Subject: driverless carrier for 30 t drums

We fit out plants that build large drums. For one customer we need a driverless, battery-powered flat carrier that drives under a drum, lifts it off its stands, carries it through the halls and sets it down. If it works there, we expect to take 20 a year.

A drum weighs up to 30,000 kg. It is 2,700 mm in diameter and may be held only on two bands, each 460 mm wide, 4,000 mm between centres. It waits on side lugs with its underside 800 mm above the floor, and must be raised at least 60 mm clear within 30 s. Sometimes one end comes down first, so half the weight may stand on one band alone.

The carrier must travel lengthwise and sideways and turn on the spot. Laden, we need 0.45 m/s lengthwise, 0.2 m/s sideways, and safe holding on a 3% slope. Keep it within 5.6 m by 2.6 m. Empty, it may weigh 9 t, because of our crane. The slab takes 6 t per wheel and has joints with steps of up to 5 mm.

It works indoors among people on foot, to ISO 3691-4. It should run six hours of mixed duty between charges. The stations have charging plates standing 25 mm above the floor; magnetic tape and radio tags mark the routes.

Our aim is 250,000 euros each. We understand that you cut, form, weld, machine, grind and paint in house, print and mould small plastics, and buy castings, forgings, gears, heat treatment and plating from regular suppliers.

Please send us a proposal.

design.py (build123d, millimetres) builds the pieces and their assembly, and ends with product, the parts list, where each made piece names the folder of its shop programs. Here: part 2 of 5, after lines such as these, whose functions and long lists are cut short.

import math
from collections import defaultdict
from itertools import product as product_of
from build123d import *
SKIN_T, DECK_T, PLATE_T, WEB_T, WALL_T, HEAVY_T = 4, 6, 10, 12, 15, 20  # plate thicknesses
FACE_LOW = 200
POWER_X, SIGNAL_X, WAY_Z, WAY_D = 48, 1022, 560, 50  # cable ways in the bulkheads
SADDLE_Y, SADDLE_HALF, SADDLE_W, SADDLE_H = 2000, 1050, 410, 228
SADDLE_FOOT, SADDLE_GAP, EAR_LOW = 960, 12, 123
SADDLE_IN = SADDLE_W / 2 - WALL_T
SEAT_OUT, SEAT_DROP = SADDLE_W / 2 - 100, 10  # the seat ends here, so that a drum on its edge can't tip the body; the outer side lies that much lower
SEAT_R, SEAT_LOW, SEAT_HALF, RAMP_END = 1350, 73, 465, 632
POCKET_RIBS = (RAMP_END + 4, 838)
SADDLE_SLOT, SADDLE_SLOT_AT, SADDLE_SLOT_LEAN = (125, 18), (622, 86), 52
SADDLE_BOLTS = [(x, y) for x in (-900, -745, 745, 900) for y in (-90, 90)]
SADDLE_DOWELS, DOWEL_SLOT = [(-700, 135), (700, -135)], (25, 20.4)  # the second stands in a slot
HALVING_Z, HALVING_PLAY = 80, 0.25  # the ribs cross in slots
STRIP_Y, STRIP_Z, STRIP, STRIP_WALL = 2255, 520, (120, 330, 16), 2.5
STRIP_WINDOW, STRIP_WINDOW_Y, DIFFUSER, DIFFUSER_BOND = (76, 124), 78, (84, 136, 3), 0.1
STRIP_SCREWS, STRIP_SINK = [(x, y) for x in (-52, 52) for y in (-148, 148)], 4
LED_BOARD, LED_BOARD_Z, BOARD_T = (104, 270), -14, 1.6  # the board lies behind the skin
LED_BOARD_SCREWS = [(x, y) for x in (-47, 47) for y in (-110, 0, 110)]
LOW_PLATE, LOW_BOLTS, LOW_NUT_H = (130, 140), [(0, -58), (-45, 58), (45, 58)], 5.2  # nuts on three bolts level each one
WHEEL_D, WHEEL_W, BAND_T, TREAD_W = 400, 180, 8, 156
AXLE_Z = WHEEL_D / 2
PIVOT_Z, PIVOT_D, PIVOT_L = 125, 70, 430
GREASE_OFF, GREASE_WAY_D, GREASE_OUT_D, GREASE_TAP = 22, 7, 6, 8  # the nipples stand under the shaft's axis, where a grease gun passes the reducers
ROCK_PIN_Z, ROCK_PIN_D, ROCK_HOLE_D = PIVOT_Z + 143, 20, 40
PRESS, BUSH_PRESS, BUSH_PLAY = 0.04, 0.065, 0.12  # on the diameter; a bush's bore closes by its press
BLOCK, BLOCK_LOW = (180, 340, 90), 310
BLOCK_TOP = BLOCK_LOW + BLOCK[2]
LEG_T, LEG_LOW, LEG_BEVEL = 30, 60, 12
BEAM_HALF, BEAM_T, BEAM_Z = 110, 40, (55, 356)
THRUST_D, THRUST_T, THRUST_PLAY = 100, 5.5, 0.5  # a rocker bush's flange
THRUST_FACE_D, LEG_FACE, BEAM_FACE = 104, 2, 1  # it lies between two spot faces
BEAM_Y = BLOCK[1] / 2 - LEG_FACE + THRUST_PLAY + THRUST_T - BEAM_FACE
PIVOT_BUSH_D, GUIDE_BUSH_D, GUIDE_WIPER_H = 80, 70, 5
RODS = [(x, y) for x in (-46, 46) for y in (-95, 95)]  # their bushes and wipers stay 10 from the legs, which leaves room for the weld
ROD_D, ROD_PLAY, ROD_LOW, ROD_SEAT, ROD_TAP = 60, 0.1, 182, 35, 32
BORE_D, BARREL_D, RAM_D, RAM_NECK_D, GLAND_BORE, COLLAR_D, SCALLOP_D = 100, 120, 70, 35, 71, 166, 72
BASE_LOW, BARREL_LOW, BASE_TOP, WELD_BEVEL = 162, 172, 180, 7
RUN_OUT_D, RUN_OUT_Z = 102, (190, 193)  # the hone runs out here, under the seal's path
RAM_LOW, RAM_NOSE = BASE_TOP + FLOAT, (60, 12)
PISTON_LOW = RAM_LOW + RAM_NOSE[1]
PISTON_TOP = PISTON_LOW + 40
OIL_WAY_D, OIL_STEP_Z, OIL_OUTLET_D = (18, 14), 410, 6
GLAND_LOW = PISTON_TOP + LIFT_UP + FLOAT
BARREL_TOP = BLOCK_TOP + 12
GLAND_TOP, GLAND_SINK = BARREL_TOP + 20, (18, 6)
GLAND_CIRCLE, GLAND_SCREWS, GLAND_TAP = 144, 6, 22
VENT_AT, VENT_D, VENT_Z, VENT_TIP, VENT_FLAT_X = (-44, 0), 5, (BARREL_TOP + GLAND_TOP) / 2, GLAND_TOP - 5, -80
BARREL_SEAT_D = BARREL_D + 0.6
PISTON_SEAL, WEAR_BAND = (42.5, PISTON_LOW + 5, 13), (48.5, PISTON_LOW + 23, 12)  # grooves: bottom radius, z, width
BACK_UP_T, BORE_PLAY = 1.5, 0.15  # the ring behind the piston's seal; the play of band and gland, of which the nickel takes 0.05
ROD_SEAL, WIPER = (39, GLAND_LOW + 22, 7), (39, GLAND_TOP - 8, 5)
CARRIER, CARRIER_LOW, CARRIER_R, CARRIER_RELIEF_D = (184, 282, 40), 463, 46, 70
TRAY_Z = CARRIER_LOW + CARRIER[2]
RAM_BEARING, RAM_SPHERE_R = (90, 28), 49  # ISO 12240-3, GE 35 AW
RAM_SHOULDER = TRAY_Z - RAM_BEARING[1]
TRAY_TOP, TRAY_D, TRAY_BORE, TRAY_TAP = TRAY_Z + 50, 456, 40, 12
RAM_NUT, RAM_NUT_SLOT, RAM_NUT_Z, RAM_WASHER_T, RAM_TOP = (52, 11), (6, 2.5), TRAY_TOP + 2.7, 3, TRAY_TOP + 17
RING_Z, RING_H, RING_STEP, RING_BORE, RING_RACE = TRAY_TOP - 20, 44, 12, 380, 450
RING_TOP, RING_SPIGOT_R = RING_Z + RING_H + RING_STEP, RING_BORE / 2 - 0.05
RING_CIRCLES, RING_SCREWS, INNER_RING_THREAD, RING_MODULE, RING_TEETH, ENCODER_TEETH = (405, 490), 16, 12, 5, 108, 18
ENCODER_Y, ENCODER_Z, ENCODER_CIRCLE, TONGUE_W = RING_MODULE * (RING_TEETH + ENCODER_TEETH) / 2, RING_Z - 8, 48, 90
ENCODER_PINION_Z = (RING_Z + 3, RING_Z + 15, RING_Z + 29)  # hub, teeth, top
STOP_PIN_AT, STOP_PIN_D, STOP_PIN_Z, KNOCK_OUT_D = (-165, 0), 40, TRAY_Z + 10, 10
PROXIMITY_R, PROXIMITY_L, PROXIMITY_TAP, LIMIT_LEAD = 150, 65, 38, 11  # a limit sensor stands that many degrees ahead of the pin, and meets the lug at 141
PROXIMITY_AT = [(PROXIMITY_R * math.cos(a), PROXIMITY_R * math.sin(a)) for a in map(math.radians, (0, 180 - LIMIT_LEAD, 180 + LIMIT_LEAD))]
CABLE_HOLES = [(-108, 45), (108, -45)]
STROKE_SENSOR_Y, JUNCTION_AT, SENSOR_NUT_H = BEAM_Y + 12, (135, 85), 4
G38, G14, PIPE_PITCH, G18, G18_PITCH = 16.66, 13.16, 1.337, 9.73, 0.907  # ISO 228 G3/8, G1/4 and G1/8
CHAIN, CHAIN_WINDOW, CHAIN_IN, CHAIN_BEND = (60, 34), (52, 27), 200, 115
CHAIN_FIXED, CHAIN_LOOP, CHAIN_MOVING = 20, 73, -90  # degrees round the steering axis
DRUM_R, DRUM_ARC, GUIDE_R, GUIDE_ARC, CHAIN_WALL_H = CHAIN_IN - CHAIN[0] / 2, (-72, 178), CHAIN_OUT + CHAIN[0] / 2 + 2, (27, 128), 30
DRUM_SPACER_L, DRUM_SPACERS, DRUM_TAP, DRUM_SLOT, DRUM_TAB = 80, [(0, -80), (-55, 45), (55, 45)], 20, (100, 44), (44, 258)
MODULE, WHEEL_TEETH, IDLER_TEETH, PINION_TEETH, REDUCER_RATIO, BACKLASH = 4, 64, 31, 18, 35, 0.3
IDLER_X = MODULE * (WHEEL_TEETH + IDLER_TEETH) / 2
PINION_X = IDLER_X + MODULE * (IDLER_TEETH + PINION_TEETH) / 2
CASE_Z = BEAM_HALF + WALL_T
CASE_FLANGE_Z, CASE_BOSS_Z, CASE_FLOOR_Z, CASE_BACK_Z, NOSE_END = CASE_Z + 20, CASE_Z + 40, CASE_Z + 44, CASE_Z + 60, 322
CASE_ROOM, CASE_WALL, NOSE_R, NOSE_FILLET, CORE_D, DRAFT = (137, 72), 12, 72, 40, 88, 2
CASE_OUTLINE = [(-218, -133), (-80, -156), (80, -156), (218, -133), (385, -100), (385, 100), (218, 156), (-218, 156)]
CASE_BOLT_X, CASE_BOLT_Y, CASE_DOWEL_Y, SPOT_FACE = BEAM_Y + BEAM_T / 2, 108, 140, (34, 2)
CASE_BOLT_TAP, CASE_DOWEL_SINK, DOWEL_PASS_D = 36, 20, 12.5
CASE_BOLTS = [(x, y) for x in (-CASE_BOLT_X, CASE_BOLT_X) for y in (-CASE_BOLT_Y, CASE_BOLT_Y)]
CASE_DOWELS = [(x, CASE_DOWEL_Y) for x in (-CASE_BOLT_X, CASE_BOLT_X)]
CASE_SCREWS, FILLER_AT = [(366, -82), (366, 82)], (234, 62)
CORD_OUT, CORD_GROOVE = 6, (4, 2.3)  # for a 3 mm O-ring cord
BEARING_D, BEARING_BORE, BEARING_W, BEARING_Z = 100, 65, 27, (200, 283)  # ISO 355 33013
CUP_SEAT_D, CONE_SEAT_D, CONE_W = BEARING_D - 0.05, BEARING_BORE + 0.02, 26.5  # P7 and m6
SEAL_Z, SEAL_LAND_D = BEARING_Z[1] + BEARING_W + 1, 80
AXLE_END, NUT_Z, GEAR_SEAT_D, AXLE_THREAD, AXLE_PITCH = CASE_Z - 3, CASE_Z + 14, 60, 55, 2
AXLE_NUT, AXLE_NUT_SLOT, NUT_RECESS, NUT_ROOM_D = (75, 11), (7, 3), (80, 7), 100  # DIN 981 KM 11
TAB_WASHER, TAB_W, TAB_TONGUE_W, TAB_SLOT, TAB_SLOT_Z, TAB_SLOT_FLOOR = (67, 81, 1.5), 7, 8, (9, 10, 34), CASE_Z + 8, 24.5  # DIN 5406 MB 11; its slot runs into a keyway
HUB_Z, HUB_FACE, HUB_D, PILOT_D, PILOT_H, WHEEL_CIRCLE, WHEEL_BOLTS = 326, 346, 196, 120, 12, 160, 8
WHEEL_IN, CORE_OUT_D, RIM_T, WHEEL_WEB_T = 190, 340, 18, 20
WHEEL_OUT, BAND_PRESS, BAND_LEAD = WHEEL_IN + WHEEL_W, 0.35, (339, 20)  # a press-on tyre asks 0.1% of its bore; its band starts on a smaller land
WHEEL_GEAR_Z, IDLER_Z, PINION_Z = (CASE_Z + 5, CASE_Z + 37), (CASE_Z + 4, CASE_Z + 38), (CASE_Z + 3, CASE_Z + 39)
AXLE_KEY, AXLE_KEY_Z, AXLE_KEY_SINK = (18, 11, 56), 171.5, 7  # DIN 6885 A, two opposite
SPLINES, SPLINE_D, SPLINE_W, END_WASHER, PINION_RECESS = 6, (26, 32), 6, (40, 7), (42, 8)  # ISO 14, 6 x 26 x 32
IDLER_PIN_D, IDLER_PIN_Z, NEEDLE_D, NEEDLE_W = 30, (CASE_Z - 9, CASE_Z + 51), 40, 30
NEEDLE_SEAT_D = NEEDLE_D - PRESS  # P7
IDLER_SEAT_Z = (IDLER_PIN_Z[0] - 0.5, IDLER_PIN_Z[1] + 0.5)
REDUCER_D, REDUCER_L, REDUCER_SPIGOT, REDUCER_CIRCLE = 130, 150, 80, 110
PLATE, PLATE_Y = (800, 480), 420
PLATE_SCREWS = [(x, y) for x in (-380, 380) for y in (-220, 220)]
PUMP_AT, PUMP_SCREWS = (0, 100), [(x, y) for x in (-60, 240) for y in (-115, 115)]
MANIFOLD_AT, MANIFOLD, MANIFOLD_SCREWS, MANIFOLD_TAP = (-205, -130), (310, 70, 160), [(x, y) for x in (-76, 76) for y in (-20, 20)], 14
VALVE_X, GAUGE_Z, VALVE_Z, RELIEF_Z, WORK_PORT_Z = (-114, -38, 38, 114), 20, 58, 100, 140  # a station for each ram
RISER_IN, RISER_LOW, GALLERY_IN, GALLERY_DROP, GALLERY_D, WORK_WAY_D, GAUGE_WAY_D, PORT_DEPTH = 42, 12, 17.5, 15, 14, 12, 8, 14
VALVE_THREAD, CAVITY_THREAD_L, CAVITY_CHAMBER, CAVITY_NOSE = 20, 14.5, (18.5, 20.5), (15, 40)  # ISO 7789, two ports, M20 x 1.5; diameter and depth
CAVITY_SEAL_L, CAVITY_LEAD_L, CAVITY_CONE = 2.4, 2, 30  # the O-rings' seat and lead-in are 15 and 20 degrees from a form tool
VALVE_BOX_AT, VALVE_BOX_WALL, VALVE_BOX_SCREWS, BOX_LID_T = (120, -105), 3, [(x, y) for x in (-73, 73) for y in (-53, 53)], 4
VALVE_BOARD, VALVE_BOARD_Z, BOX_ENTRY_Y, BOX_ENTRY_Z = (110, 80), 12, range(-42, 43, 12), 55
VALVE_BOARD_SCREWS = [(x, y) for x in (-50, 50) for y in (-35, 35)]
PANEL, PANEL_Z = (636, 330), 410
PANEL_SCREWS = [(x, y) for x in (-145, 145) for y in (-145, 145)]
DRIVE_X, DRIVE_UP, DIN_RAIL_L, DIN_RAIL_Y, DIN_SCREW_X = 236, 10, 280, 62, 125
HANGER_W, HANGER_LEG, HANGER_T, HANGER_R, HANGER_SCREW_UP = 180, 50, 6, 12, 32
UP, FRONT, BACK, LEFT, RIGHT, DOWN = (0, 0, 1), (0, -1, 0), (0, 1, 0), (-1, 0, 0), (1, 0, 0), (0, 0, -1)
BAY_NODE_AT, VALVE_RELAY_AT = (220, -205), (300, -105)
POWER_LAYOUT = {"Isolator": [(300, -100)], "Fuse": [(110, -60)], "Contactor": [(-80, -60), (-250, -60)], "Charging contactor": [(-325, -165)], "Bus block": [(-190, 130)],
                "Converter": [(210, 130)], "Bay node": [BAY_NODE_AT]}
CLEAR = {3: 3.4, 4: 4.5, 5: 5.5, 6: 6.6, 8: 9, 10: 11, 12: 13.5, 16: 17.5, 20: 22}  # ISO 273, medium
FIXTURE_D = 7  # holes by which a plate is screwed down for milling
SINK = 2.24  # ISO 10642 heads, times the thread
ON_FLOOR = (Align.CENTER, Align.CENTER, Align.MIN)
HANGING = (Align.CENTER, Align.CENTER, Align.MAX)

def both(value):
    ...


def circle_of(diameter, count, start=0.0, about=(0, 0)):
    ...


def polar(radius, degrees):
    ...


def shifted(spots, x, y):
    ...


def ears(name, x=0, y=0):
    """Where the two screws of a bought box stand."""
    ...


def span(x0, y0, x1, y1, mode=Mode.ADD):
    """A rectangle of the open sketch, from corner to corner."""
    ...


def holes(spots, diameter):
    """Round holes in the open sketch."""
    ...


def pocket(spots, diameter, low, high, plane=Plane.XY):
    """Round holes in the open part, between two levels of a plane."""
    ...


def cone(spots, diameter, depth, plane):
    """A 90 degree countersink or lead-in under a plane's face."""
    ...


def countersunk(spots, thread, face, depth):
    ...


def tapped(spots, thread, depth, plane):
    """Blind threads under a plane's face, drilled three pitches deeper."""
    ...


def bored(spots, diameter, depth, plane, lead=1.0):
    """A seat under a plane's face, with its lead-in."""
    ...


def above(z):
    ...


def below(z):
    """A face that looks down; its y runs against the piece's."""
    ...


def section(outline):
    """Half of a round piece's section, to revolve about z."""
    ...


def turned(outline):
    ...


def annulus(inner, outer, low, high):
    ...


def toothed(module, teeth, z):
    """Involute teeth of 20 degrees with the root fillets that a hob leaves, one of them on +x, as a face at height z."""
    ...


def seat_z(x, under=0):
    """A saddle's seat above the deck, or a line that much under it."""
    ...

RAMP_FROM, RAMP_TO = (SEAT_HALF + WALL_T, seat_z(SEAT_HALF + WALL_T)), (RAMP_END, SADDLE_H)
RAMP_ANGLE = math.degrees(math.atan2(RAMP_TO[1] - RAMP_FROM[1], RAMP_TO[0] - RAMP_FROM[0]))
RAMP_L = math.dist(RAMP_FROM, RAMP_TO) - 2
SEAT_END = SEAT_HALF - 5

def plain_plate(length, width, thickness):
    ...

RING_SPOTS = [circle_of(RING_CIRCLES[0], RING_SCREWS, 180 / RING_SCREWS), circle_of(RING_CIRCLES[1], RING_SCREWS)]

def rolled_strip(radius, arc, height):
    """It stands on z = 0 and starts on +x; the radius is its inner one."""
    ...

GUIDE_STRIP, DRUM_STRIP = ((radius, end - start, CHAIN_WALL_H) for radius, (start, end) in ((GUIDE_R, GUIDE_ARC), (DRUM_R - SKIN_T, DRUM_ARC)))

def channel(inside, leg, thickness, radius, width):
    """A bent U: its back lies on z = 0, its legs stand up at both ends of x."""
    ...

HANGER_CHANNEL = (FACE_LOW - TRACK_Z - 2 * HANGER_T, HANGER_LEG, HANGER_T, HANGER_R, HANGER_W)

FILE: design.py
def make_track_bracket():
    """A U on its side under the end floor; both legs are tapped to the sensor's ears. Stainless, so that it doesn't draw the track's field"""
    with BuildPart() as bracket:
        add(channel(*HANGER_CHANNEL))
        pocket(ears("Track sensor", 0, HANGER_SCREW_UP), 6, -FACE_LOW, FACE_LOW, Plane.YZ)
    return bracket.part


def make_low_bracket():
    """A low scanner hangs under it, and it sits between nuts on three bolts"""
    with BuildPart() as bracket:
        with BuildSketch():
            RectangleRounded(*LOW_PLATE, 8)
            holes(ears("Low scanner"), 6)
            holes(LOW_BOLTS, CLEAR[6])
        extrude(amount=DECK_T)
    return bracket.part


def make_strip_bezel():
    wide, long, high = STRIP
    with BuildPart() as bezel:
        with BuildSketch():
            RectangleRounded(wide, long, 6)
        extrude(amount=high)
        chamfer(bezel.edges().group_by(Axis.Z)[-1], 1.5)
        with BuildSketch():
            RectangleRounded(wide - 2 * STRIP_WALL, long - 2 * STRIP_WALL, 4)
            for x, y in STRIP_SCREWS:
                span(x - math.copysign(6, x), y - math.copysign(6, y), math.copysign(wide, x), math.copysign(long, y), Mode.SUBTRACT)
        extrude(amount=high - STRIP_WALL, mode=Mode.SUBTRACT)
        with BuildSketch(), Locations(*[(0, y) for y in both(STRIP_WINDOW_Y)]):
            RectangleRounded(*STRIP_WINDOW, 5)
        extrude(amount=high, mode=Mode.SUBTRACT)
        with BuildSketch(above(LED_BOARD_Z + BOARD_T)):  # bosses for the board
            with Locations(*LED_BOARD_SCREWS):
                Circle(4)
            holes(LED_BOARD_SCREWS, 2.3)
        extrude(amount=high - STRIP_WALL - LED_BOARD_Z - BOARD_T)
        pocket(STRIP_SCREWS, CLEAR[4], 0, high)
        pocket(STRIP_SCREWS, 8.5, high - STRIP_SINK, high)
    return bezel.part


def make_strip_diffuser():
    with BuildPart() as pane:
        with BuildSketch():
            RectangleRounded(*DIFFUSER[:2], 3)
        extrude(amount=DIFFUSER[2])
    return pane.part


def bare_board(size, screws):
    with BuildPart() as board:
        with BuildSketch():
            Rectangle(*size)
            holes(screws, 3.2)
        extrude(amount=BOARD_T)
    return board.part


def make_strip_board():
    return bare_board(LED_BOARD, LED_BOARD_SCREWS)


def make_valve_board():
    return bare_board(VALVE_BOARD, VALVE_BOARD_SCREWS)


# ================================================================ saddles: x along the saddle, y up from the deck
def make_saddle_side():
    with BuildPart() as side:
        with BuildSketch():
            with BuildLine():
                Polyline((0, SADDLE_GAP), (SADDLE_FOOT, SADDLE_GAP), (SADDLE_FOOT, EAR_LOW), (SADDLE_HALF, EAR_LOW), (SADDLE_HALF, SADDLE_H), RAMP_TO, RAMP_FROM)
                RadiusArc(RAMP_FROM, (0, SEAT_LOW), SEAT_R)
                mirror(about=Plane.YZ)
            make_face()
            for hand in (-1, 1):
                with Locations((hand * SADDLE_SLOT_AT[0], SADDLE_SLOT_AT[1])):
                    SlotOverall(*SADDLE_SLOT, rotation=hand * SADDLE_SLOT_LEAN, mode=Mode.SUBTRACT)
        extrude(amount=WALL_T)
    return side.part


def make_outer_saddle_side():
    """It stands beyond the seat's edge, and stays clear of the drum"""
    with BuildPart() as side:
        add(make_saddle_side())
        pocket([(0, SEAT_LOW + SEAT_R)], 2 * (SEAT_R + SEAT_DROP), 0, WALL_T)
    return side.part


def make_saddle_spine():
    """The middle web: it carries the seat and the ramps, and parts the pockets."""
    lean, sink = math.radians(RAMP_ANGLE), WEB_T + 0.1
    under_ramp = lambda x: RAMP_FROM[1] + (x - RAMP_FROM[0]) * math.tan(lean) - sink / math.cos(lean)
    rib, knee, foot, ear = POCKET_RIBS[0], SEAT_HALF + WALL_T / 2, SADDLE_FOOT - WALL_T, SADDLE_HALF - WALL_T
    with BuildPart() as spine:
        with BuildSketch():
            with BuildLine():
                Polyline((0, HEAVY_T), (foot, HEAVY_T), (foot, EAR_LOW + WALL_T), (ear, EAR_LOW + WALL_T), (ear, SADDLE_H), (rib + 1, SADDLE_H), (rib + 1, under_ramp(rib + 1)),
                         (knee + 1, under_ramp(knee + 1)), (knee, seat_z(knee, sink)))
                RadiusArc((knee, seat_z(knee, sink)), (0, SEAT_LOW - sink), SEAT_R + sink)
                mirror(about=Plane.YZ)
            make_face()
            for x in (SEAT_HALF, *POCKET_RIBS):
                for hand in (-1, 1):
                    span(hand * (x - HALVING_PLAY / 2), HALVING_Z, hand * (x + WALL_T + HALVING_PLAY / 2), SADDLE_H, Mode.SUBTRACT)
        extrude(amount=WALL_T)
    return spine.part


def make_seat_web():
    """Carries the outer edge of the seat and the ramps; it ends at the pockets, clear of the saddle's screws"""
    with BuildPart() as web:
        add(make_saddle_spine())
        Box(2 * POCKET_RIBS[0] - HALVING_PLAY, 2 * SADDLE_H, 4 * WALL_T, mode=Mode.INTERSECT)
    return web.part


def saddle_rib(top):
    with BuildPart() as rib:
        with BuildSketch():
            span(-SADDLE_IN, HEAVY_T, SADDLE_IN, top)
            span(-(WALL_T + HALVING_PLAY) / 2, HEAVY_T, (WALL_T + HALVING_PLAY) / 2, HALVING_Z + HALVING_PLAY, Mode.SUBTRACT)
        extrude(amount=WALL_T)
    return rib.part


def make_pocket_rib():
    return saddle_rib(SADDLE_H)


def make_seat_rib():
    """x points outward: it crosses the seat's web too, and is lower beyond it"""
    with BuildPart() as rib:
        add(saddle_rib(round(seat_z(SEAT_HALF))))
        with BuildSketch():
            span(SEAT_OUT, round(seat_z(SEAT_HALF, SEAT_DROP)), SADDLE_IN, SADDLE_H)
            span(SEAT_OUT - WALL_T - HALVING_PLAY / 2, HEAVY_T, SEAT_OUT + HALVING_PLAY / 2, HALVING_Z + HALVING_PLAY)
        extrude(amount=WALL_T, mode=Mode.SUBTRACT)
    return rib.part


def make_saddle_base():
    with BuildPart() as base:
        with BuildSketch():
            Rectangle(2 * (SADDLE_FOOT - WALL_T), 2 * SADDLE_IN)
            holes(SADDLE_BOLTS, CLEAR[20])
            holes(SADDLE_DOWELS[:1], 20)
            with Locations(SADDLE_DOWELS[1]):
                SlotOverall(*DOWEL_SLOT, rotation=math.degrees(math.atan2(*SADDLE_DOWELS[1][::-1])), mode=Mode.SUBTRACT)
        extrude(amount=HEAVY_T)
    return base.part


SEAT_ANGLE = 2 * math.degrees(math.asin(SEAT_END / SEAT_R))


def make_saddle_seat():
    """Rolled plate. It starts level at the origin and curls up about y."""
    with BuildPart() as seat:
        with BuildSketch(Plane.YZ):
            span(-SADDLE_IN, 0, SEAT_OUT, WEB_T)
        revolve(axis=Axis((0, 0, SEAT_R + WEB_T), (0, -1, 0)), revolution_arc=SEAT_ANGLE)
    return seat.part


def make_saddle_ramp():
    return plain_plate(RAMP_L, SADDLE_IN + SEAT_OUT, WEB_T)


def make_ear_wall():
    return plain_plate(2 * SADDLE_IN, SADDLE_H - EAR_LOW, WALL_T)


def make_ear_floor():
    return plain_plate(SADDLE_HALF - SADDLE_FOOT, 2 * SADDLE_IN, WALL_T)


def make_foot_wall():
    return plain_plate(2 * SADDLE_IN, EAR_LOW - SADDLE_GAP, WALL_T)


def tray_outline():
    with BuildSketch() as outline:
        Circle(TRAY_D / 2)
        with Locations((0, ENCODER_Y / 2)):
            SlotCenterToCenter(ENCODER_Y, TONGUE_W, rotation=90)
        fillet([v for v in outline.vertices() if TRAY_D / 4 < v.Y < TRAY_D / 2], 30)
        holes([(0, 0)], TRAY_BORE)
        holes(CABLE_HOLES, WAY_D)
    return outline.sketch


ENCODER_SCREWS = circle_of(ENCODER_CIRCLE, 3, 90, (0, ENCODER_Y))
TRAY_TAPS = ears("Stroke sensor", 0, STROKE_SENSOR_Y) + [(JUNCTION_AT[0], JUNCTION_AT[1] + u) for u, _ in ears("Junction box")]
ENCODER_POCKET_D, ENCODER_SPIGOT_D, ENCODER_SHAFT_D = 62, 36, 10


def make_steering_tray():
    with BuildPart() as tray:
        extrude(Pos(0, 0, TRAY_Z) * tray_outline(), amount=TRAY_TOP - TRAY_Z)
        spigot = RING_SPIGOT_R
        revolve(section([(spigot, RING_Z), (2 * TRAY_D, RING_Z), (2 * TRAY_D, TRAY_TOP), (spigot - 0.5, TRAY_TOP), (spigot, TRAY_TOP - 0.5)]), Axis.Z, mode=Mode.SUBTRACT)
        pocket(RING_SPOTS[0], INNER_RING_THREAD, TRAY_Z, RING_Z)
        pocket(RODS, ROD_D, TRAY_Z, TRAY_Z + ROD_SEAT)
        pocket(RODS, CLEAR[20], TRAY_Z, TRAY_TOP)
        bored([STOP_PIN_AT], STOP_PIN_D - PRESS, TRAY_TOP - STOP_PIN_Z, above(TRAY_TOP))
        pocket([STOP_PIN_AT], KNOCK_OUT_D, TRAY_Z, STOP_PIN_Z)
        pocket(PROXIMITY_AT, 12, TRAY_TOP - PROXIMITY_TAP, TRAY_TOP)  # M12 x 1
        pocket(PROXIMITY_AT, 11, TRAY_Z, TRAY_TOP)
        tapped([(x, -y) for x, y in TRAY_TAPS], 6, TRAY_TAP, below(TRAY_Z))
        tapped(DRUM_SPACERS, 8, DRUM_TAP, above(TRAY_TOP))
        pocket([(0, ENCODER_Y)], ENCODER_POCKET_D, TRAY_Z, ENCODER_Z)
        pocket([(0, ENCODER_Y)], ENCODER_SPIGOT_D, ENCODER_Z, RING_Z)
        countersunk(ENCODER_SCREWS, 4, RING_Z, RING_Z - ENCODER_Z)
    return tray.part


def make_upper_carrier():
    """Welded under the tray: it centres the ram's bearing, and the rods are pressed through both"""
    with BuildPart() as carrier:
        with BuildSketch(above(CARRIER_LOW)):
            RectangleRounded(*CARRIER[:2], CARRIER_R)
            holes(CABLE_HOLES, CARRIER_RELIEF_D)
        extrude(amount=CARRIER[2])
        bored(RODS, ROD_D, CARRIER[2], below(CARRIER_LOW))
        bored([(0, 0)], RAM_BEARING[0], CARRIER[2], below(CARRIER_LOW))
    return carrier.part


def make_drum_floor():
    """It turns with the tray, 3 over the pad; the cables go down through its slots, and its tab carries the chain's end"""
    (ax, ay), (bx, by), back = *CABLE_HOLES, DRUM_SLOT[0] / 5
    with BuildPart() as floor:
        with BuildSketch():
            Circle(DRUM_R + 2)
            with Locations(polar(DRUM_TAB[1] / 2, CHAIN_MOVING)):
                RectangleRounded(*DRUM_TAB, 8)
            for middle, turn in (((ax, ay - back), 90), ((bx - back, by), 0)):
                with Locations(middle):
                    SlotOverall(*DRUM_SLOT, rotation=turn, mode=Mode.SUBTRACT)
            holes([(0, 0)], DRUM_SLOT[1])
            holes(DRUM_SPACERS, CLEAR[8])
            holes(DRUM_TAPS, 6)
        extrude(amount=SKIN_T)
    return floor.part


DRUM_TAPS = [polar(r, CHAIN_MOVING) for r, _ in ears("Chain end", CHAIN_IN)]


def make_drum_wall():
    return rolled_strip(*DRUM_STRIP)


ROD_TOP = TRAY_Z + ROD_SEAT
ROD_STEPS = [(ROD_D - ROD_PLAY, ROD_LOW, CARRIER_LOW), (ROD_D + PRESS, CARRIER_LOW, ROD_TOP)]
GUIDE_ROD = [(0, ROD_LOW), *[(d / 2, z, 2) if z in (ROD_LOW, ROD_TOP) else (d / 2, z) for d, *ends in ROD_STEPS for z in ends], (0, ROD_TOP)]


def make_guide_rod():
    """Tempered to 900 MPa, and pressed in 75 deep at its full section"""
    with BuildPart() as rod:
        revolve(section(GUIDE_ROD), Axis.Z)
        tapped([(0, 0)], 20, ROD_TAP, above(ROD_TOP))
    return rod.part


GLAND_SPOTS = circle_of(GLAND_CIRCLE, GLAND_SCREWS, 30)


def make_guide_block():
    """The top of the lower carrier: the barrel hangs in it"""
    with BuildPart() as block:
        with Locations((0, 0, BLOCK_LOW)):
            Box(*BLOCK, align=ON_FLOOR)
        bored([(0, 0)], BARREL_SEAT_D, BLOCK[2], above(BLOCK_TOP), 1.5)
        bored(RODS, GUIDE_BUSH_D, BLOCK[2], above(BLOCK_TOP))
        tapped(GLAND_SPOTS, 10, GLAND_TAP, above(BLOCK_TOP))
    return block.part


def leg_outline():
    with BuildSketch() as outline:
        span(-BLOCK[0] / 2 + 10, LEG_LOW, BLOCK[0] / 2 - 10, BLOCK_LOW)
        chamfer(outline.vertices().group_by(Axis.Y)[0], 35)
    return outline.sketch


def make_carrier_leg():
    """y is the height above the floor. Its top is bevelled from both sides, and welded through to the guide block"""
    with BuildPart() as leg:
        extrude(leg_outline(), amount=LEG_T)
        chamfer(leg.edges().filter_by(Axis.X).group_by(Axis.Y)[-1], LEG_BEVEL)
        pocket([(0, PIVOT_Z)], THRUST_FACE_D, LEG_T - LEG_FACE, LEG_T)
        bored([(0, PIVOT_Z)], PIVOT_D, LEG_T, above(LEG_T - LEG_FACE))
        pocket([(0, ROCK_PIN_Z)], ROCK_PIN_D - PRESS, 0, LEG_T)
        pocket([(0, LEG_T / 2)], 12, -PIVOT_Z, -LEG_LOW, Plane.XZ)
    return leg.part


ROCKER_SHAFT = [(0, -PIVOT_L / 2), ((PIVOT_D - BUSH_PLAY) / 2, -PIVOT_L / 2, 2), ((PIVOT_D - BUSH_PLAY) / 2, PIVOT_L / 2, 2), (0, PIVOT_L / 2)]


GREASE_Z, GREASE_DEPTH = BEAM_Y + BEAM_T / 2, 35


def make_rocker_shaft():
    """y is up: grease goes in at each end and comes out on top, on the unloaded side of a bush"""
    with BuildPart() as shaft:
        revolve(section(ROCKER_SHAFT), Axis.Z)
        for end, y in ((above(PIVOT_L / 2), -GREASE_OFF), (below(-PIVOT_L / 2), GREASE_OFF)):
            pocket([(0, y)], 8, -GREASE_TAP, 0, end)  # M8 x 1
            pocket([(0, y)], GREASE_WAY_D, -GREASE_DEPTH, 0, end)
            with Locations(end.location * Pos(0, y, -GREASE_DEPTH)):  # the drill's point
                Cone(0, GREASE_WAY_D / 2, 0.3 * GREASE_WAY_D, align=HANGING, mode=Mode.SUBTRACT)
        pocket([(0, z) for z in both(GREASE_Z)], GREASE_OUT_D, -PIVOT_D / 2, GREASE_OFF, Plane.XZ)
    return shaft.part


PIVOT_BUSH = [(PIVOT_D / 2, BEAM_FACE - THRUST_T, 1), (THRUST_D / 2, BEAM_FACE - THRUST_T), (THRUST_D / 2, BEAM_FACE), ((PIVOT_BUSH_D + BUSH_PRESS) / 2, BEAM_FACE),
              ((PIVOT_BUSH_D + BUSH_PRESS) / 2, BEAM_T, 1), (PIVOT_D / 2, BEAM_T, 1)]


def make_rocker_bush():
    """Its outside is s6, in an H7 bore"""
    return turned(PIVOT_BUSH)


BEAM_FIXTURE = [(x, y) for x in (-50, 50) for y in (215, 330)]


def make_rocker_beam():
    """Joins the two gear cases. y is the height above the floor"""
    with BuildPart() as beam:
        with BuildSketch():
            span(-BEAM_HALF, BEAM_Z[0], BEAM_HALF, BEAM_Z[1])
        extrude(amount=BEAM_T)
        pocket([(0, PIVOT_Z)], THRUST_FACE_D, 0, BEAM_FACE)
        bored([(0, -PIVOT_Z)], PIVOT_BUSH_D, BEAM_T, below(BEAM_FACE))
        pocket([(0, ROCK_PIN_Z)], ROCK_HOLE_D, 0, BEAM_T)
        pocket(BEAM_FIXTURE, FIXTURE_D, 0, BEAM_T)
        for hand in (-1, 1):
            edge = Plane(origin=(hand * BEAM_HALF, AXLE_Z, BEAM_T / 2), x_dir=(0, 1, 0), z_dir=(hand, 0, 0))
            tapped([(y, 0) for y in both(CASE_BOLT_Y)], 20, CASE_BOLT_TAP, edge)
            pocket([(CASE_DOWEL_Y, 0)], 12, -CASE_DOWEL_SINK, 0, edge)
    return beam.part


BARREL = [(RUN_OUT_D / 2, BARREL_LOW, 0.5), (BARREL_D / 2, BARREL_LOW, WELD_BEVEL), (BARREL_D / 2, BLOCK_TOP), (COLLAR_D / 2, BLOCK_TOP, 1), (COLLAR_D / 2, BARREL_TOP, 1),
          (BORE_D / 2, BARREL_TOP, 2), (BORE_D / 2, RUN_OUT_Z[1]), (RUN_OUT_D / 2, RUN_OUT_Z[0])]


def make_cylinder_barrel():
    """Plated with electroless nickel, for the air on its rod side; the collar is scalloped for the guide rods"""
    with BuildPart() as barrel:
        revolve(section(BARREL), Axis.Z)
        pocket(GLAND_SPOTS, CLEAR[10], BLOCK_TOP, BARREL_TOP)
        pocket(RODS, SCALLOP_D, BLOCK_TOP, BARREL_TOP)
    return barrel.part


CYLINDER_BASE = [(0, BASE_LOW), (BARREL_D / 2, BASE_LOW, 1), (BARREL_D / 2, BARREL_LOW, WELD_BEVEL), (RUN_OUT_D / 2 - 0.1, BARREL_LOW), (RUN_OUT_D / 2 - 0.1, BASE_TOP, 1), (0, BASE_TOP)]


def make_cylinder_base():
    return turned(CYLINDER_BASE)


def cut_groove(groove, to):
    bottom, low, wide = groove
    revolve(section([(bottom, low), (to, low), (to, low + wide), (bottom, low + wide)]), Axis.Z, mode=Mode.SUBTRACT)


RAM_R, OIL_OUTLET_Z = RAM_D / 2 - 0.03, (RAM_LOW + PISTON_LOW) / 2
PISTON = [(OIL_WAY_D[0] / 2, RAM_LOW), (RAM_NOSE[0] / 2, RAM_LOW, 1), (RAM_NOSE[0] / 2, PISTON_LOW), (BORE_D / 2 - 0.2, PISTON_LOW, 2), (BORE_D / 2 - 0.2, PISTON_TOP, 1),
          (RAM_R, PISTON_TOP), (RAM_R, RAM_SHOULDER, 2), (RAM_NECK_D / 2, RAM_SHOULDER), (RAM_NECK_D / 2, RAM_TOP, 1), (OIL_WAY_D[1] / 2, RAM_TOP),
          (OIL_WAY_D[1] / 2, OIL_STEP_Z + 0.7), (OIL_WAY_D[0] / 2, OIL_STEP_Z)]


def make_cylinder_piston():
    """Piston and rod in one. Oil comes down the rod from a G3/8 port, and out through the nose on which it kneels; the neck ends in M35 x 1.5"""
    with BuildPart() as piston:
        revolve(section(PISTON), Axis.Z)
        for groove in (PISTON_SEAL, WEAR_BAND):
            cut_groove(groove, BORE_D)
        pocket([(0, 0)], G38, RAM_TOP - PORT_DEPTH, RAM_TOP)
        pocket([(0, OIL_OUTLET_Z)], OIL_OUTLET_D, 0, RAM_NOSE[0], Plane.YZ)
    return piston.part


GLAND = [(GLAND_BORE / 2, GLAND_LOW, 1), ((BORE_D - BORE_PLAY) / 2, GLAND_LOW, 1), ((BORE_D - BORE_PLAY) / 2, BARREL_TOP), (COLLAR_D / 2, BARREL_TOP, 1), (COLLAR_D / 2, GLAND_TOP, 1),
         (GLAND_BORE / 2, GLAND_TOP, 1)]
VENT_FACE = Plane(origin=(VENT_FLAT_X, 0, VENT_Z), x_dir=BACK, z_dir=LEFT)


def make_cylinder_gland():
    """It guides nothing: only its seal and wiper touch the ram. The rod side breathes through a filter in its G1/8 port"""
    with BuildPart() as gland:
        revolve(section(GLAND), Axis.Z)
        for groove in (ROD_SEAL, WIPER):
            cut_groove(groove, RAM_D / 2 - 1)
        pocket(GLAND_SPOTS, CLEAR[10], BARREL_TOP, GLAND_TOP)
        pocket(GLAND_SPOTS, GLAND_SINK[0], GLAND_TOP - GLAND_SINK[1], GLAND_TOP)
        pocket(RODS, SCALLOP_D, BARREL_TOP, GLAND_TOP)
        split(bisect_by=Plane.YZ.offset(VENT_FLAT_X))
        with Locations(VENT_AT):
            add(turned([(0, GLAND_LOW), (VENT_D / 2, GLAND_LOW), (VENT_D / 2, VENT_TIP - 0.3 * VENT_D), (0, VENT_TIP)]), mode=Mode.SUBTRACT)
        pocket([(0, 0)], VENT_D, VENT_FLAT_X - VENT_AT[0], 0, VENT_FACE)
        pocket([(0, 0)], G18, -PORT_DEPTH, 0, VENT_FACE)
    return gland.part


ENCODER_HUB_D, ENCODER_FLAT = 30, 4  # the set screw bears on the shaft's flat
ENCODER_GRUB_Z = (ENCODER_PINION_Z[0] + ENCODER_PINION_Z[1]) / 2


def make_encoder_pinion():
    hub, low, top = ENCODER_PINION_Z
    with BuildPart() as pinion:
        extrude(toothed(RING_MODULE, ENCODER_TEETH, low), amount=top - low, dir=UP)
        with Locations((0, 0, hub)):
            Cylinder(ENCODER_HUB_D / 2, low - hub, align=ON_FLOOR)
        pocket([(0, 0)], ENCODER_SHAFT_D, hub, top)
        pocket([(0, ENCODER_GRUB_Z)], 4, 0, ENCODER_HUB_D, Plane.YZ)
    return pinion.part


def case_room(grow, z):
    """The outline of the room for the three gears, grown all round."""
    with BuildSketch(above(z)) as room:
        Circle(CASE_ROOM[0] + grow)
        with Locations((PINION_X / 2, 0)):
            SlotCenterToCenter(PINION_X, 2 * (CASE_ROOM[1] + grow))
        fillet([v for v in room.vertices() if CASE_ROOM[0] / 2 < v.X < CASE_ROOM[0] and abs(v.Y) > 1], 45 - grow)
    return room.sketch


def case_flange(z):
    with BuildSketch(above(z)) as flange:
        Polygon(*CASE_OUTLINE, align=None)
        fillet(flange.vertices(), 15)
    return flange.sketch


def cord_groove(wide, z):
    return case_room(CORD_OUT + wide / 2, z) - case_room(CORD_OUT - wide / 2, z)

def raw_gear_case(flange, stock=0):
    """The casting's shape on a given flange, with stock on the faces that are machined."""
    lean = math.tan(math.radians(DRAFT))
    with BuildPart() as case:
        add(flange)
        extrude(case_room(CASE_WALL, CASE_FLANGE_Z), amount=CASE_BACK_Z - CASE_FLANGE_Z, taper=DRAFT)
        with Locations((0, 0, CASE_BACK_Z)):
            Cone(NOSE_R, NOSE_R - (NOSE_END + stock - CASE_BACK_Z) * lean, NOSE_END + stock - CASE_BACK_Z, align=ON_FLOOR)
        back = case.faces().filter_by(Plane.XY).filter_by_position(Axis.Z, CASE_BACK_Z, CASE_BACK_Z)[0]
        top = case.faces().filter_by(Plane.XY).filter_by_position(Axis.Z, CASE_FLANGE_Z, CASE_FLANGE_Z)[0]
        fillet([*back.outer_wire().edges(), *top.inner_wires()[0].edges()], 4)
        fillet(case.edges().filter_by(GeomType.CIRCLE).filter_by(lambda e: abs(e.radius - NOSE_R) < 0.01 and abs(e.center().Z - CASE_BACK_Z) < 0.01), NOSE_FILLET)
        extrude(case_room(stock * lean, CASE_Z - stock), amount=CASE_FLOOR_Z - CASE_Z + stock, taper=DRAFT, mode=Mode.SUBTRACT)
        fillet(case.edges().filter_by_position(Axis.Z, CASE_FLOOR_Z, CASE_FLOOR_Z), 5)
        with Locations((IDLER_X, 0, CASE_FLOOR_Z)):  # the idler's boss
            rise = CASE_FLOOR_Z - CASE_BOSS_Z + stock
            Cone(32 - rise, 32, rise, align=HANGING)
    return case.part


def make_gear_case():
    with BuildPart() as case:
        add(raw_gear_case(extrude(case_flange(CASE_Z), amount=CASE_FLANGE_Z - CASE_Z, mode=Mode.PRIVATE)))
        pocket([(0, 0)], CORE_D, CASE_FLOOR_Z, NOSE_END)
        bored([(0, 0)], CUP_SEAT_D, BEARING_Z[0] + BEARING_W - CASE_FLOOR_Z, below(CASE_FLOOR_Z))
        bored([(0, 0)], CUP_SEAT_D, NOSE_END - BEARING_Z[1], above(NOSE_END))
        pocket([(IDLER_X, 0)], IDLER_PIN_D, CASE_BOSS_Z, IDLER_SEAT_Z[1])
        extrude(cord_groove(CORD_GROOVE[0], CASE_Z), amount=CORD_GROOVE[1], mode=Mode.SUBTRACT)
        pocket(CASE_BOLTS, CLEAR[20], CASE_Z, CASE_FLANGE_Z)
        pocket(CASE_BOLTS, SPOT_FACE[0], CASE_FLANGE_Z - SPOT_FACE[1], CASE_FLANGE_Z)
        pocket(CASE_DOWELS, 12, CASE_Z, CASE_FLANGE_Z)
        pocket(CASE_SCREWS, 10, CASE_Z, CASE_FLANGE_Z)
    return case.part


REDUCER_SCREWS = circle_of(REDUCER_CIRCLE, 4, 45, (PINION_X, 0))


def make_gear_cover():
    """The idler's pin centres it; the dowels only pass it, on their way from the case to the beams"""
    with BuildPart() as cover:
        extrude(case_flange(BEAM_HALF), amount=WALL_T)
        pocket([(PINION_X, 0)], REDUCER_SPIGOT, BEAM_HALF, CASE_Z)
        countersunk(REDUCER_SCREWS, 10, CASE_Z, WALL_T)
        pocket([(IDLER_X, 0)], IDLER_PIN_D, IDLER_SEAT_Z[0], CASE_Z)
        pocket([(0, 0)], NUT_RECESS[0], CASE_Z - NUT_RECESS[1], CASE_Z)
        pocket(CASE_BOLTS, CLEAR[20], BEAM_HALF, CASE_Z)
        pocket(CASE_DOWELS, DOWEL_PASS_D, BEAM_HALF, CASE_Z)
        pocket(CASE_SCREWS, CLEAR[10], BEAM_HALF, CASE_Z)
        pocket([FILLER_AT], 12, BEAM_HALF, CASE_Z)  # M12 x 1.5
    return cover.part


IDLER_PIN_STEPS = [(IDLER_PIN_D - 0.03, IDLER_PIN_Z[0], CASE_BOSS_Z), (IDLER_PIN_D + PRESS, CASE_BOSS_Z, IDLER_PIN_Z[1])]
IDLER_PIN = [(0, IDLER_PIN_Z[0]), *[(d / 2, z, 1) if z in IDLER_PIN_Z else (d / 2, z) for d, *ends in IDLER_PIN_STEPS for z in ends], (0, IDLER_PIN_Z[1])]


def make_idler_pin():
    """It slips into the cover and is pressed into the case. As the needles' race it is f6, since their ring closes in the gear"""
    return turned(IDLER_PIN)


AXLE_RELIEF = (AXLE_THREAD / 2 - 1.5, NUT_Z, 3.15)
GEAR_SEAT_Z = NUT_Z + AXLE_RELIEF[2]
AXLE = [(0, AXLE_END), (AXLE_THREAD / 2, AXLE_END, 1), (AXLE_THREAD / 2, GEAR_SEAT_Z), ((GEAR_SEAT_D + PRESS) / 2, GEAR_SEAT_Z, 1), ((GEAR_SEAT_D + PRESS) / 2, BEARING_Z[0] + 2),
        (CONE_SEAT_D / 2, BEARING_Z[0] + 2, 1), (CONE_SEAT_D / 2, SEAL_Z - 1), (SEAL_LAND_D / 2, SEAL_Z - 1, 1), (SEAL_LAND_D / 2, HUB_Z), (HUB_D / 2, HUB_Z, 1), (HUB_D / 2, HUB_FACE, 1),
        (PILOT_D / 2 - 0.03, HUB_FACE), (PILOT_D / 2 - 0.03, HUB_FACE + PILOT_H, 1.5), (0, HUB_FACE + PILOT_H)]
WHEEL_SPOTS = circle_of(WHEEL_CIRCLE, WHEEL_BOLTS)


def key_seat(key, z, floor):
    """A key's outline on the floor of its seat, that far along x from a shaft's axis."""
    with BuildSketch(Plane.YZ.offset(floor)) as seat, Locations((0, z)):
        SlotOverall(key[2], key[0], rotation=90)
    return seat.sketch


def make_axle():
    """Its end is M55 x 2: a KM 11 nut clamps gear, cones and spacer against its shoulder, and a tab washer locks it"""
    with BuildPart() as axle:
        revolve(section(AXLE), Axis.Z)
        cut_groove(AXLE_RELIEF, AXLE_THREAD)
        for floor in both(GEAR_SEAT_D / 2 - AXLE_KEY_SINK):
            extrude(key_seat(AXLE_KEY, AXLE_KEY_Z, floor), amount=math.copysign(AXLE_KEY[1], floor), mode=Mode.SUBTRACT)
        extrude(key_seat(TAB_SLOT, TAB_SLOT_Z, TAB_SLOT_FLOOR), amount=TAB_SLOT[1], mode=Mode.SUBTRACT)
        pocket(WHEEL_SPOTS, 16, HUB_Z, HUB_FACE)
    return axle.part


SPACER_Z = (BEARING_Z[0] + CONE_W, BEARING_Z[1] + BEARING_W - CONE_W)
BEARING_SPACER = [(BEARING_BORE / 2 + 0.2, SPACER_Z[0], 1), (38, SPACER_Z[0], 0.5), (38, SPACER_Z[1], 0.5), (BEARING_BORE / 2 + 0.2, SPACER_Z[1], 1)]


def make_bearing_spacer():
    """Between the cones; its length is ground to each pair, for their preload"""
    return turned(BEARING_SPACER)


def gear_tip(teeth):
    return MODULE * (teeth + 2) / 2


def keyway_top(bore, key, sink):
    return bore / 2 - sink + key[1] + 0.3


def cut_gear(blank, teeth, keyways=()):
    """A turned blank with its teeth, and its keyways (width, top along x)."""
    low, high = min(p[1] for p in blank), max(p[1] for p in blank)
    with BuildPart() as gear:
        revolve(section([(p[0] + (p[0] == gear_tip(teeth)), *p[1:]) for p in blank]), Axis.Z)
        extrude(toothed(MODULE, teeth, low - 1), amount=high - low + 2, dir=UP, mode=Mode.INTERSECT)
        for wide, top in keyways:
            with BuildSketch(above(low)):
                span(0, -wide / 2, top, wide / 2)
            extrude(amount=high - low, mode=Mode.SUBTRACT)
    return gear.part


WHEEL_GEAR = [(GEAR_SEAT_D / 2, NUT_Z, 1), (NUT_ROOM_D / 2, NUT_Z), (NUT_ROOM_D / 2, WHEEL_GEAR_Z[0], 1), (gear_tip(WHEEL_TEETH), WHEEL_GEAR_Z[0]), (gear_tip(WHEEL_TEETH), WHEEL_GEAR_Z[1]),
              (43, WHEEL_GEAR_Z[1], 1), (43, BEARING_Z[0], 1), (GEAR_SEAT_D / 2, BEARING_Z[0], 1)]
WHEEL_KEYWAYS = [(AXLE_KEY[0], top) for top in both(keyway_top(GEAR_SEAT_D, AXLE_KEY, AXLE_KEY_SINK))]
IDLER = [(NEEDLE_SEAT_D / 2, CASE_Z + 0.3, 1), (27, CASE_Z + 0.3), (27, IDLER_Z[0], 1), (gear_tip(IDLER_TEETH), IDLER_Z[0]), (gear_tip(IDLER_TEETH), IDLER_Z[1]), (27, IDLER_Z[1], 1),
         (27, CASE_BOSS_Z - 0.3), (NEEDLE_SEAT_D / 2, CASE_BOSS_Z - 0.3, 1)]
SPLINE_TOP = PINION_Z[1] - PINION_RECESS[1]
PINION = [(SPLINE_D[0] / 2, PINION_Z[0], 1), (gear_tip(PINION_TEETH), PINION_Z[0]), (gear_tip(PINION_TEETH), PINION_Z[1]), (PINION_RECESS[0] / 2, PINION_Z[1], 0.5),
          (PINION_RECESS[0] / 2, SPLINE_TOP), (SPLINE_D[0] / 2, SPLINE_TOP)]


def spline_star(wide, top):
    """The corners of six straight splines round the axis."""
    root = wide / 2 / math.tan(math.pi / SPLINES)
    return [tuple(Vector(x, y).rotate(Axis.Z, 360 * k / SPLINES))[:2] for k in range(SPLINES) for x, y in ((root, -wide / 2), (top, -wide / 2), (top, wide / 2))]


PINION_SPLINES = spline_star(SPLINE_W + 0.02, SPLINE_D[1] / 2 + 0.1)


def make_wheel_gear():
    return cut_gear(WHEEL_GEAR, WHEEL_TEETH, WHEEL_KEYWAYS)


def make_idler_gear():
    return cut_gear(IDLER, IDLER_TEETH)


def make_motor_pinion():
    with BuildPart() as pinion:
        add(cut_gear(PINION, PINION_TEETH))
        with BuildSketch(above(PINION_Z[0])):
            Polygon(*PINION_SPLINES, align=None)
        extrude(amount=SPLINE_TOP - PINION_Z[0], mode=Mode.SUBTRACT)
    return pinion.part


RIM_IN, HUB_RECESS_D = CORE_OUT_D / 2 - RIM_T, HUB_D + 8
WEB_Z = (HUB_FACE - 3, HUB_FACE + WHEEL_WEB_T)  # the web as cast; the hub's face is sunk into it


def rim_inside(z):
    """The drafted inside of a wheel's rim."""
    return RIM_IN - (z - WHEEL_IN) * math.tan(math.radians(DRAFT))


BAND_SEAT_END = WHEEL_OUT - BAND_LEAD[1]
WHEEL_CORE = [(RIM_IN, WHEEL_IN), ((CORE_OUT_D + BAND_PRESS) / 2, WHEEL_IN, 2), ((CORE_OUT_D + BAND_PRESS) / 2, BAND_SEAT_END - 2), (BAND_LEAD[0] / 2, BAND_SEAT_END),
              (BAND_LEAD[0] / 2, WHEEL_OUT, 2), (CORE_OUT_D / 2 - 22, WHEEL_OUT), (CORE_OUT_D / 2 - 26, WEB_Z[1]), (PILOT_D / 2, WEB_Z[1]), (PILOT_D / 2, HUB_FACE, 1),
              (HUB_RECESS_D / 2, HUB_FACE), (HUB_RECESS_D / 2, WEB_Z[0]), (rim_inside(WEB_Z[0]), WEB_Z[0])]


def make_wheel_core():
    with BuildPart() as core:
        revolve(section(WHEEL_CORE), Axis.Z)
        fillet(core.edges().filter_by(GeomType.CIRCLE).filter_by(lambda e: abs(e.radius - rim_inside(WEB_Z[0])) < 0.01), 10)
        pocket(WHEEL_SPOTS, CLEAR[16], HUB_FACE, WEB_Z[1])
    return core.part


def equipment_plate(taps):
    with BuildPart() as plate:
        with BuildSketch():
            RectangleRounded(*PLATE, 10)
            holes(PLATE_SCREWS, CLEAR[10])
            for diameter, spots in taps.items():
                holes(spots, diameter)
        extrude(amount=PLATE_T)
    return plate.part


PUMP_LAYOUT = {"Bay node": BAY_NODE_AT, "Valve relay": VALVE_RELAY_AT, "Valve box": VALVE_BOX_AT}
PUMP_PLATE_TAPS = {8: shifted(PUMP_SCREWS, *PUMP_AT), 6: [spot for name, at in PUMP_LAYOUT.items() for spot in ears(name, *at)]}
MANIFOLD_SPOTS = shifted(MANIFOLD_SCREWS, *MANIFOLD_AT)
POWER_PLATE_TAPS = {6: [spot for name, places in POWER_LAYOUT.items() for at in places for spot in ears(name, *at)]}


def make_pump_plate():
    """The manifold is screwed to it from below"""
    with BuildPart() as plate:
        add(equipment_plate({**PUMP_PLATE_TAPS, CLEAR[8]: MANIFOLD_SPOTS}))
        cone([(x, -y) for x, y in MANIFOLD_SPOTS], SINK * 8, (SINK * 8 - CLEAR[8]) / 2, below(0))
    return plate.part


def make_power_plate():
    return equipment_plate(POWER_PLATE_TAPS)


DIN_SCREWS = [(x, y) for x in both(DIN_SCREW_X) for y in both(DIN_RAIL_Y)]
PANEL_TAPS = [spot for x in both(DRIVE_X) for spot in ears("Servo drive", x, DRIVE_UP)] + DIN_SCREWS


def make_cooling_plate():
    """Takes the heat of two drives into the bulkhead"""
    with BuildPart() as plate:
        with BuildSketch():
            RectangleRounded(*PANEL, 10)
            holes(PANEL_SCREWS, CLEAR[8])
            holes(PANEL_TAPS, 6)
        extrude(amount=PLATE_T)
    return plate.part


MANIFOLD_FRONT = Plane.XZ.offset(MANIFOLD[1] / 2)
CAVITIES = [(x, z) for z in (VALVE_Z, RELIEF_Z) for x in VALVE_X]
RISERS = [(x, RISER_IN - MANIFOLD[1] / 2) for x in VALVE_X]
GALLERIES = [(GALLERY_IN - MANIFOLD[1] / 2, z - GALLERY_DROP) for z in (VALVE_Z, RELIEF_Z)]  # from the pump, and to the tank


def cavity_outline():
    """A cartridge's cavity under z = 0: O-ring seat, thread, side chamber, lead-in, and the bore that the nose seals in."""
    flare, (chamber_d, chamber_l), (nose_d, nose_l) = math.tan(math.radians(CAVITY_CONE)), CAVITY_CHAMBER, CAVITY_NOSE
    return [(0, 0), (VALVE_THREAD / 2 + CAVITY_SEAL_L * flare, 0), (VALVE_THREAD / 2, -CAVITY_SEAL_L), (VALVE_THREAD / 2, -CAVITY_THREAD_L), (chamber_d / 2, -CAVITY_THREAD_L),
            (chamber_d / 2, -chamber_l), (nose_d / 2 + CAVITY_LEAD_L * flare, -chamber_l), (nose_d / 2, -chamber_l - CAVITY_LEAD_L), (nose_d / 2, -nose_l), (0, -nose_l)]


def make_valve_manifold():
    """Each ram has an upright bore, which joins its hose, accumulator and pressure sensor to the noses of its lift valve and its relief valve.
    The two galleries only graze the valves' side chambers, so no seal passes a cross hole"""
    (long, _, high), cavity = MANIFOLD, turned(cavity_outline())
    with BuildPart() as block:
        Box(*MANIFOLD, align=ON_FLOOR)
        with Locations(*[MANIFOLD_FRONT.location * Pos(x, z) for x, z in CAVITIES]):
            add(cavity, mode=Mode.SUBTRACT)
        pocket(RISERS, GALLERY_D, RISER_LOW, high)
        pocket(RISERS, G38, high - PORT_DEPTH, high)
        for z, way, thread in ((WORK_PORT_Z, WORK_WAY_D, G38), (GAUGE_Z, GAUGE_WAY_D, G14)):
            pocket([(x, z) for x in VALVE_X], way, -RISER_IN, 0, MANIFOLD_FRONT)
            pocket([(x, z) for x in VALVE_X], thread, -PORT_DEPTH, 0, MANIFOLD_FRONT)
        pocket(GALLERIES, GALLERY_D, -long / 2, long / 2, Plane.YZ)
        for low in (-long / 2, long / 2 - PORT_DEPTH):
            pocket(GALLERIES, G38, low, low + PORT_DEPTH, Plane.YZ)
        tapped(MANIFOLD_SCREWS, 8, MANIFOLD_TAP, below(0))
    return block.part


# ================================================================ bought parts, modelled to their sizes
KEY_SIZE = {3: 2.5, 4: 3, 5: 4, 6: 5, 8: 6, 10: 8, 12: 10, 16: 14, 20: 17}
CAP_HEAD = {3: 5.5, 4: 7, 5: 8.5, 6: 10, 8: 13, 10: 16, 12: 18, 16: 24, 20: 30}


def hexagon(across, low, high, mode=Mode.ADD):
    with BuildSketch(above(low)) as shape:
        RegularPolygon(across / 2, 6, major_radius=False)
    extrude(shape.sketch, amount=high - low, mode=mode)


def make_screw(standard, d, length):
    r, shank = d / 2, [(0, -length), (d / 2, -length, min(0.6, 0.12 * d))]
    head, top, key = {
        "ISO4762": ([(r, 0), (CAP_HEAD[d] / 2, 0), (CAP_HEAD[d] / 2, d, d / 10), (0, d)], d, KEY_SIZE[d]),
        "ISO10642": ([(r, r - SINK * r), (SINK * r, 0), (0, 0)], 0, 0.62 * d),
        "ISO7380": ([(r, 0), (0.9 * d, 0), (0.9 * d, 0.12 * d), (0.7 * d, 0.38 * d), (0.4 * d, 0.55 * d), (0, 0.55 * d)], 0.55 * d, 0.62 * d),
        "ISO4026": ([(r, 0), (0, 0)], 0, 0.5 * d),
    }[standard]
    with BuildPart() as screw:
        revolve(section(shank + head), Axis.Z)
        hexagon(key, top - 0.4 * d, top, Mode.SUBTRACT)
    return screw.part


def make_hexagon_bolt(d, across, high, length):
    with BuildPart() as bolt:
        revolve(section([(0, -length), (d / 2, -length, 0.6), (d / 2, 0), (0, 0)]), Axis.Z)
        hexagon(across, 0, high)
    return bolt.part


def make_nut(d, across, high):
    with BuildPart() as nut:
        hexagon(across, 0, high)
        pocket([(0, 0)], d, 0, high)
    return nut.part


def make_tapping_screw():
    return turned([(0, -9.5), (1.45, -9.5, 0.6), (1.45, 0), (2.8, 0), (2.8, 2.4, 0.8), (0, 2.4)])


def make_dowel(d, length):
    return turned([(0, 0), (d / 2, 0, d / 10), (d / 2, length, d / 10), (0, length)])


def make_locknut(thread, outside, high, slot_wide, slot_deep):
    with BuildPart() as nut:
        add(turned([(thread / 2, 0), (outside / 2, 0, 2), (outside / 2, high, 2), (thread / 2, high)]))
        with PolarLocations(outside / 2, 4):
            Box(2 * slot_deep, slot_wide, high, align=ON_FLOOR, mode=Mode.SUBTRACT)
    return nut.part


def make_ram_locknut():
    with BuildPart() as nut:
        add(make_locknut(RAM_NECK_D, *RAM_NUT, *RAM_NUT_SLOT))
        pocket([(0, RAM_NUT[1] / 2)], 3, RAM_NUT[0] / 2 - 3, RAM_NUT[0], Plane.YZ.rotated((0, 0, 45)))  # its grub screw's socket
    return nut.part


def make_tab_washer():
    """It hangs under z = 0. Its tongue lies in the axle's slot, and the tab on +x is bent into a slot of the nut; the others are drawn flat"""
    (ring, tips, thick), bent = TAB_WASHER, AXLE_NUT[0] / 2 - AXLE_NUT_SLOT[1] + 0.1
    with BuildPart() as washer:
        with BuildSketch():
            Circle(ring / 2)
            with PolarLocations((ring + tips) / 4 - 1, 12, 360 / 13, 360 * 12 / 13):
                Rectangle((tips - ring) / 2 + 2, TAB_W)
            holes([(0, 0)], AXLE_THREAD + 0.2)
            span(TAB_SLOT_FLOOR + 0.5, -TAB_TONGUE_W / 2, ring / 2 - 1, TAB_TONGUE_W / 2)
            span(ring / 2 - 1, 0.1 - TAB_W / 2, bent + thick, TAB_W / 2 - 0.1)
        extrude(amount=-thick)
        with BuildSketch():
            span(bent, 0.1 - TAB_W / 2, bent + thick, TAB_W / 2 - 0.1)
        extrude(amount=-5)
    return washer.part


def make_key(key, z, floor):
    with BuildPart() as feather:
        extrude(key_seat(key, z, floor), amount=key[1])
    return feather.part


def make_bearing_cone():
    return turned([(BEARING_BORE / 2, 0, 1.5), (46, 0), (46, 6), (41, BEARING_W - 2), (38, BEARING_W - 2), (38, CONE_W), (BEARING_BORE / 2, CONE_W)])


def make_bearing_cup():
    return turned([(46.05, 6), (BEARING_D / 2, 6), (BEARING_D / 2, BEARING_W, 1.5), (41.05, BEARING_W), (41.05, BEARING_W - 2)])


def make_axle_seal():
    land, out = SEAL_LAND_D / 2, BEARING_D / 2
    return turned([(land, SEAL_Z + 2), (land + 3, SEAL_Z + 1), (land + 3, SEAL_Z + 7), (out - 2, SEAL_Z + 7), (out - 2, SEAL_Z), (out, SEAL_Z), (out, SEAL_Z + 10), (land, SEAL_Z + 10)])


def make_needle_bearing():
    return annulus(IDLER_PIN_D / 2 + 0.015, NEEDLE_D / 2, 0, NEEDLE_W)


BAND_R = CORE_OUT_D / 2 + BAND_T


def make_tyre_band():
    """As it sits, stretched onto the core; loose, its bore is 340."""
    return annulus((CORE_OUT_D + BAND_PRESS - PRESS) / 2, BAND_R, WHEEL_IN, WHEEL_OUT)


def make_tyre():
    """The tread, cast on its steel band."""
    shoulder = (WHEEL_W - TREAD_W) / 2
    return turned([(BAND_R, WHEEL_IN + 2), (WHEEL_D / 2 - 4, WHEEL_IN + shoulder - 4), (WHEEL_D / 2, WHEEL_IN + shoulder), (WHEEL_D / 2, WHEEL_OUT - shoulder),
                   (WHEEL_D / 2 - 4, WHEEL_OUT - shoulder + 4), (BAND_R, WHEEL_OUT - 2)])


def make_guide_bush():
    """Its outside is r6, in an H7 bore; pressed in, its E7 bore closes to size."""
    low, high, out = BLOCK_LOW + GUIDE_WIPER_H, BLOCK_TOP - GUIDE_WIPER_H, (GUIDE_BUSH_D + 0.05) / 2
    return turned([(ROD_D / 2, low, 1), (out, low, 1), (out, high, 1), (ROD_D / 2, high, 1)])


def make_guide_wiper():
    """Its lip looks up, and stands 0.3 into the rod."""
    lip, out = ROD_D / 2 - 0.35, GUIDE_BUSH_D / 2 + 0.1
    return turned([(lip + 1.5, -GUIDE_WIPER_H), (out, -GUIDE_WIPER_H, 0.5), (out, 0), (out - 2, 0), (out - 2.5, -2), (lip + 1, 0), (lip, 0)])


def make_end_washer():
    with BuildPart() as washer:
        add(turned([(0, 0), (END_WASHER[0] / 2, 0), (END_WASHER[0] / 2, END_WASHER[1], 1), (0, END_WASHER[1])]))
        countersunk([(0, 0)], 10, END_WASHER[1], END_WASHER[1])
    return washer.part


def make_drum_spacer():
    return annulus(CLEAR[8] / 2, 10, 0, DRUM_SPACER_L)


def make_case_cord():
    """As it lies in its groove, standing 0.5 into the cover."""
    with BuildPart() as cord:
        extrude(cord_groove(2.6, CASE_Z + CORD_GROOVE[1]), amount=-2.8)
    return cord.part


def make_seal(groove, face, squeeze):
    """A U-ring in its groove. Its lips look down, and the moving one stands that far into the face that it runs on."""
    bottom, low, wide = groove
    at = lambda depth, z: (bottom + math.copysign(depth, face - bottom), low + z)
    deep = abs(face - bottom)
    return turned([at(0, 0.1), at(1, 0.1), at(deep / 2, wide / 2), at(deep - 1, 0.1), at(deep + squeeze, 0.8), at(deep - 0.4, wide - 0.1), at(0, wide - 0.1)])


def split_ring(bottom, low, wide):
    """It lies in a groove of the piston, and runs in the bore."""
    with BuildPart() as ring:
        with BuildSketch(Plane.XZ):
            span(bottom, low, (BORE_D - BORE_PLAY) / 2, low + wide)
        revolve(axis=Axis.Z, revolution_arc=357)
    return ring.part


def make_wear_band():
    bottom, low, wide = WEAR_BAND
    return split_ring(bottom, low + 0.1, wide - 0.2)


def make_piston_seal():
    bottom, low, wide = PISTON_SEAL
    return make_seal((bottom, low, wide - BACK_UP_T), BORE_D / 2, 0.9)


def make_back_up_ring():
    bottom, low, wide = PISTON_SEAL
    return split_ring(bottom, low + wide - BACK_UP_T, BACK_UP_T)


def bearing_sphere():
    """What lies inside the sliding face of the ram's bearing."""
    return Pos(0, 0, RAM_SHOULDER - 24) * Sphere(RAM_SPHERE_R, mode=Mode.PRIVATE)
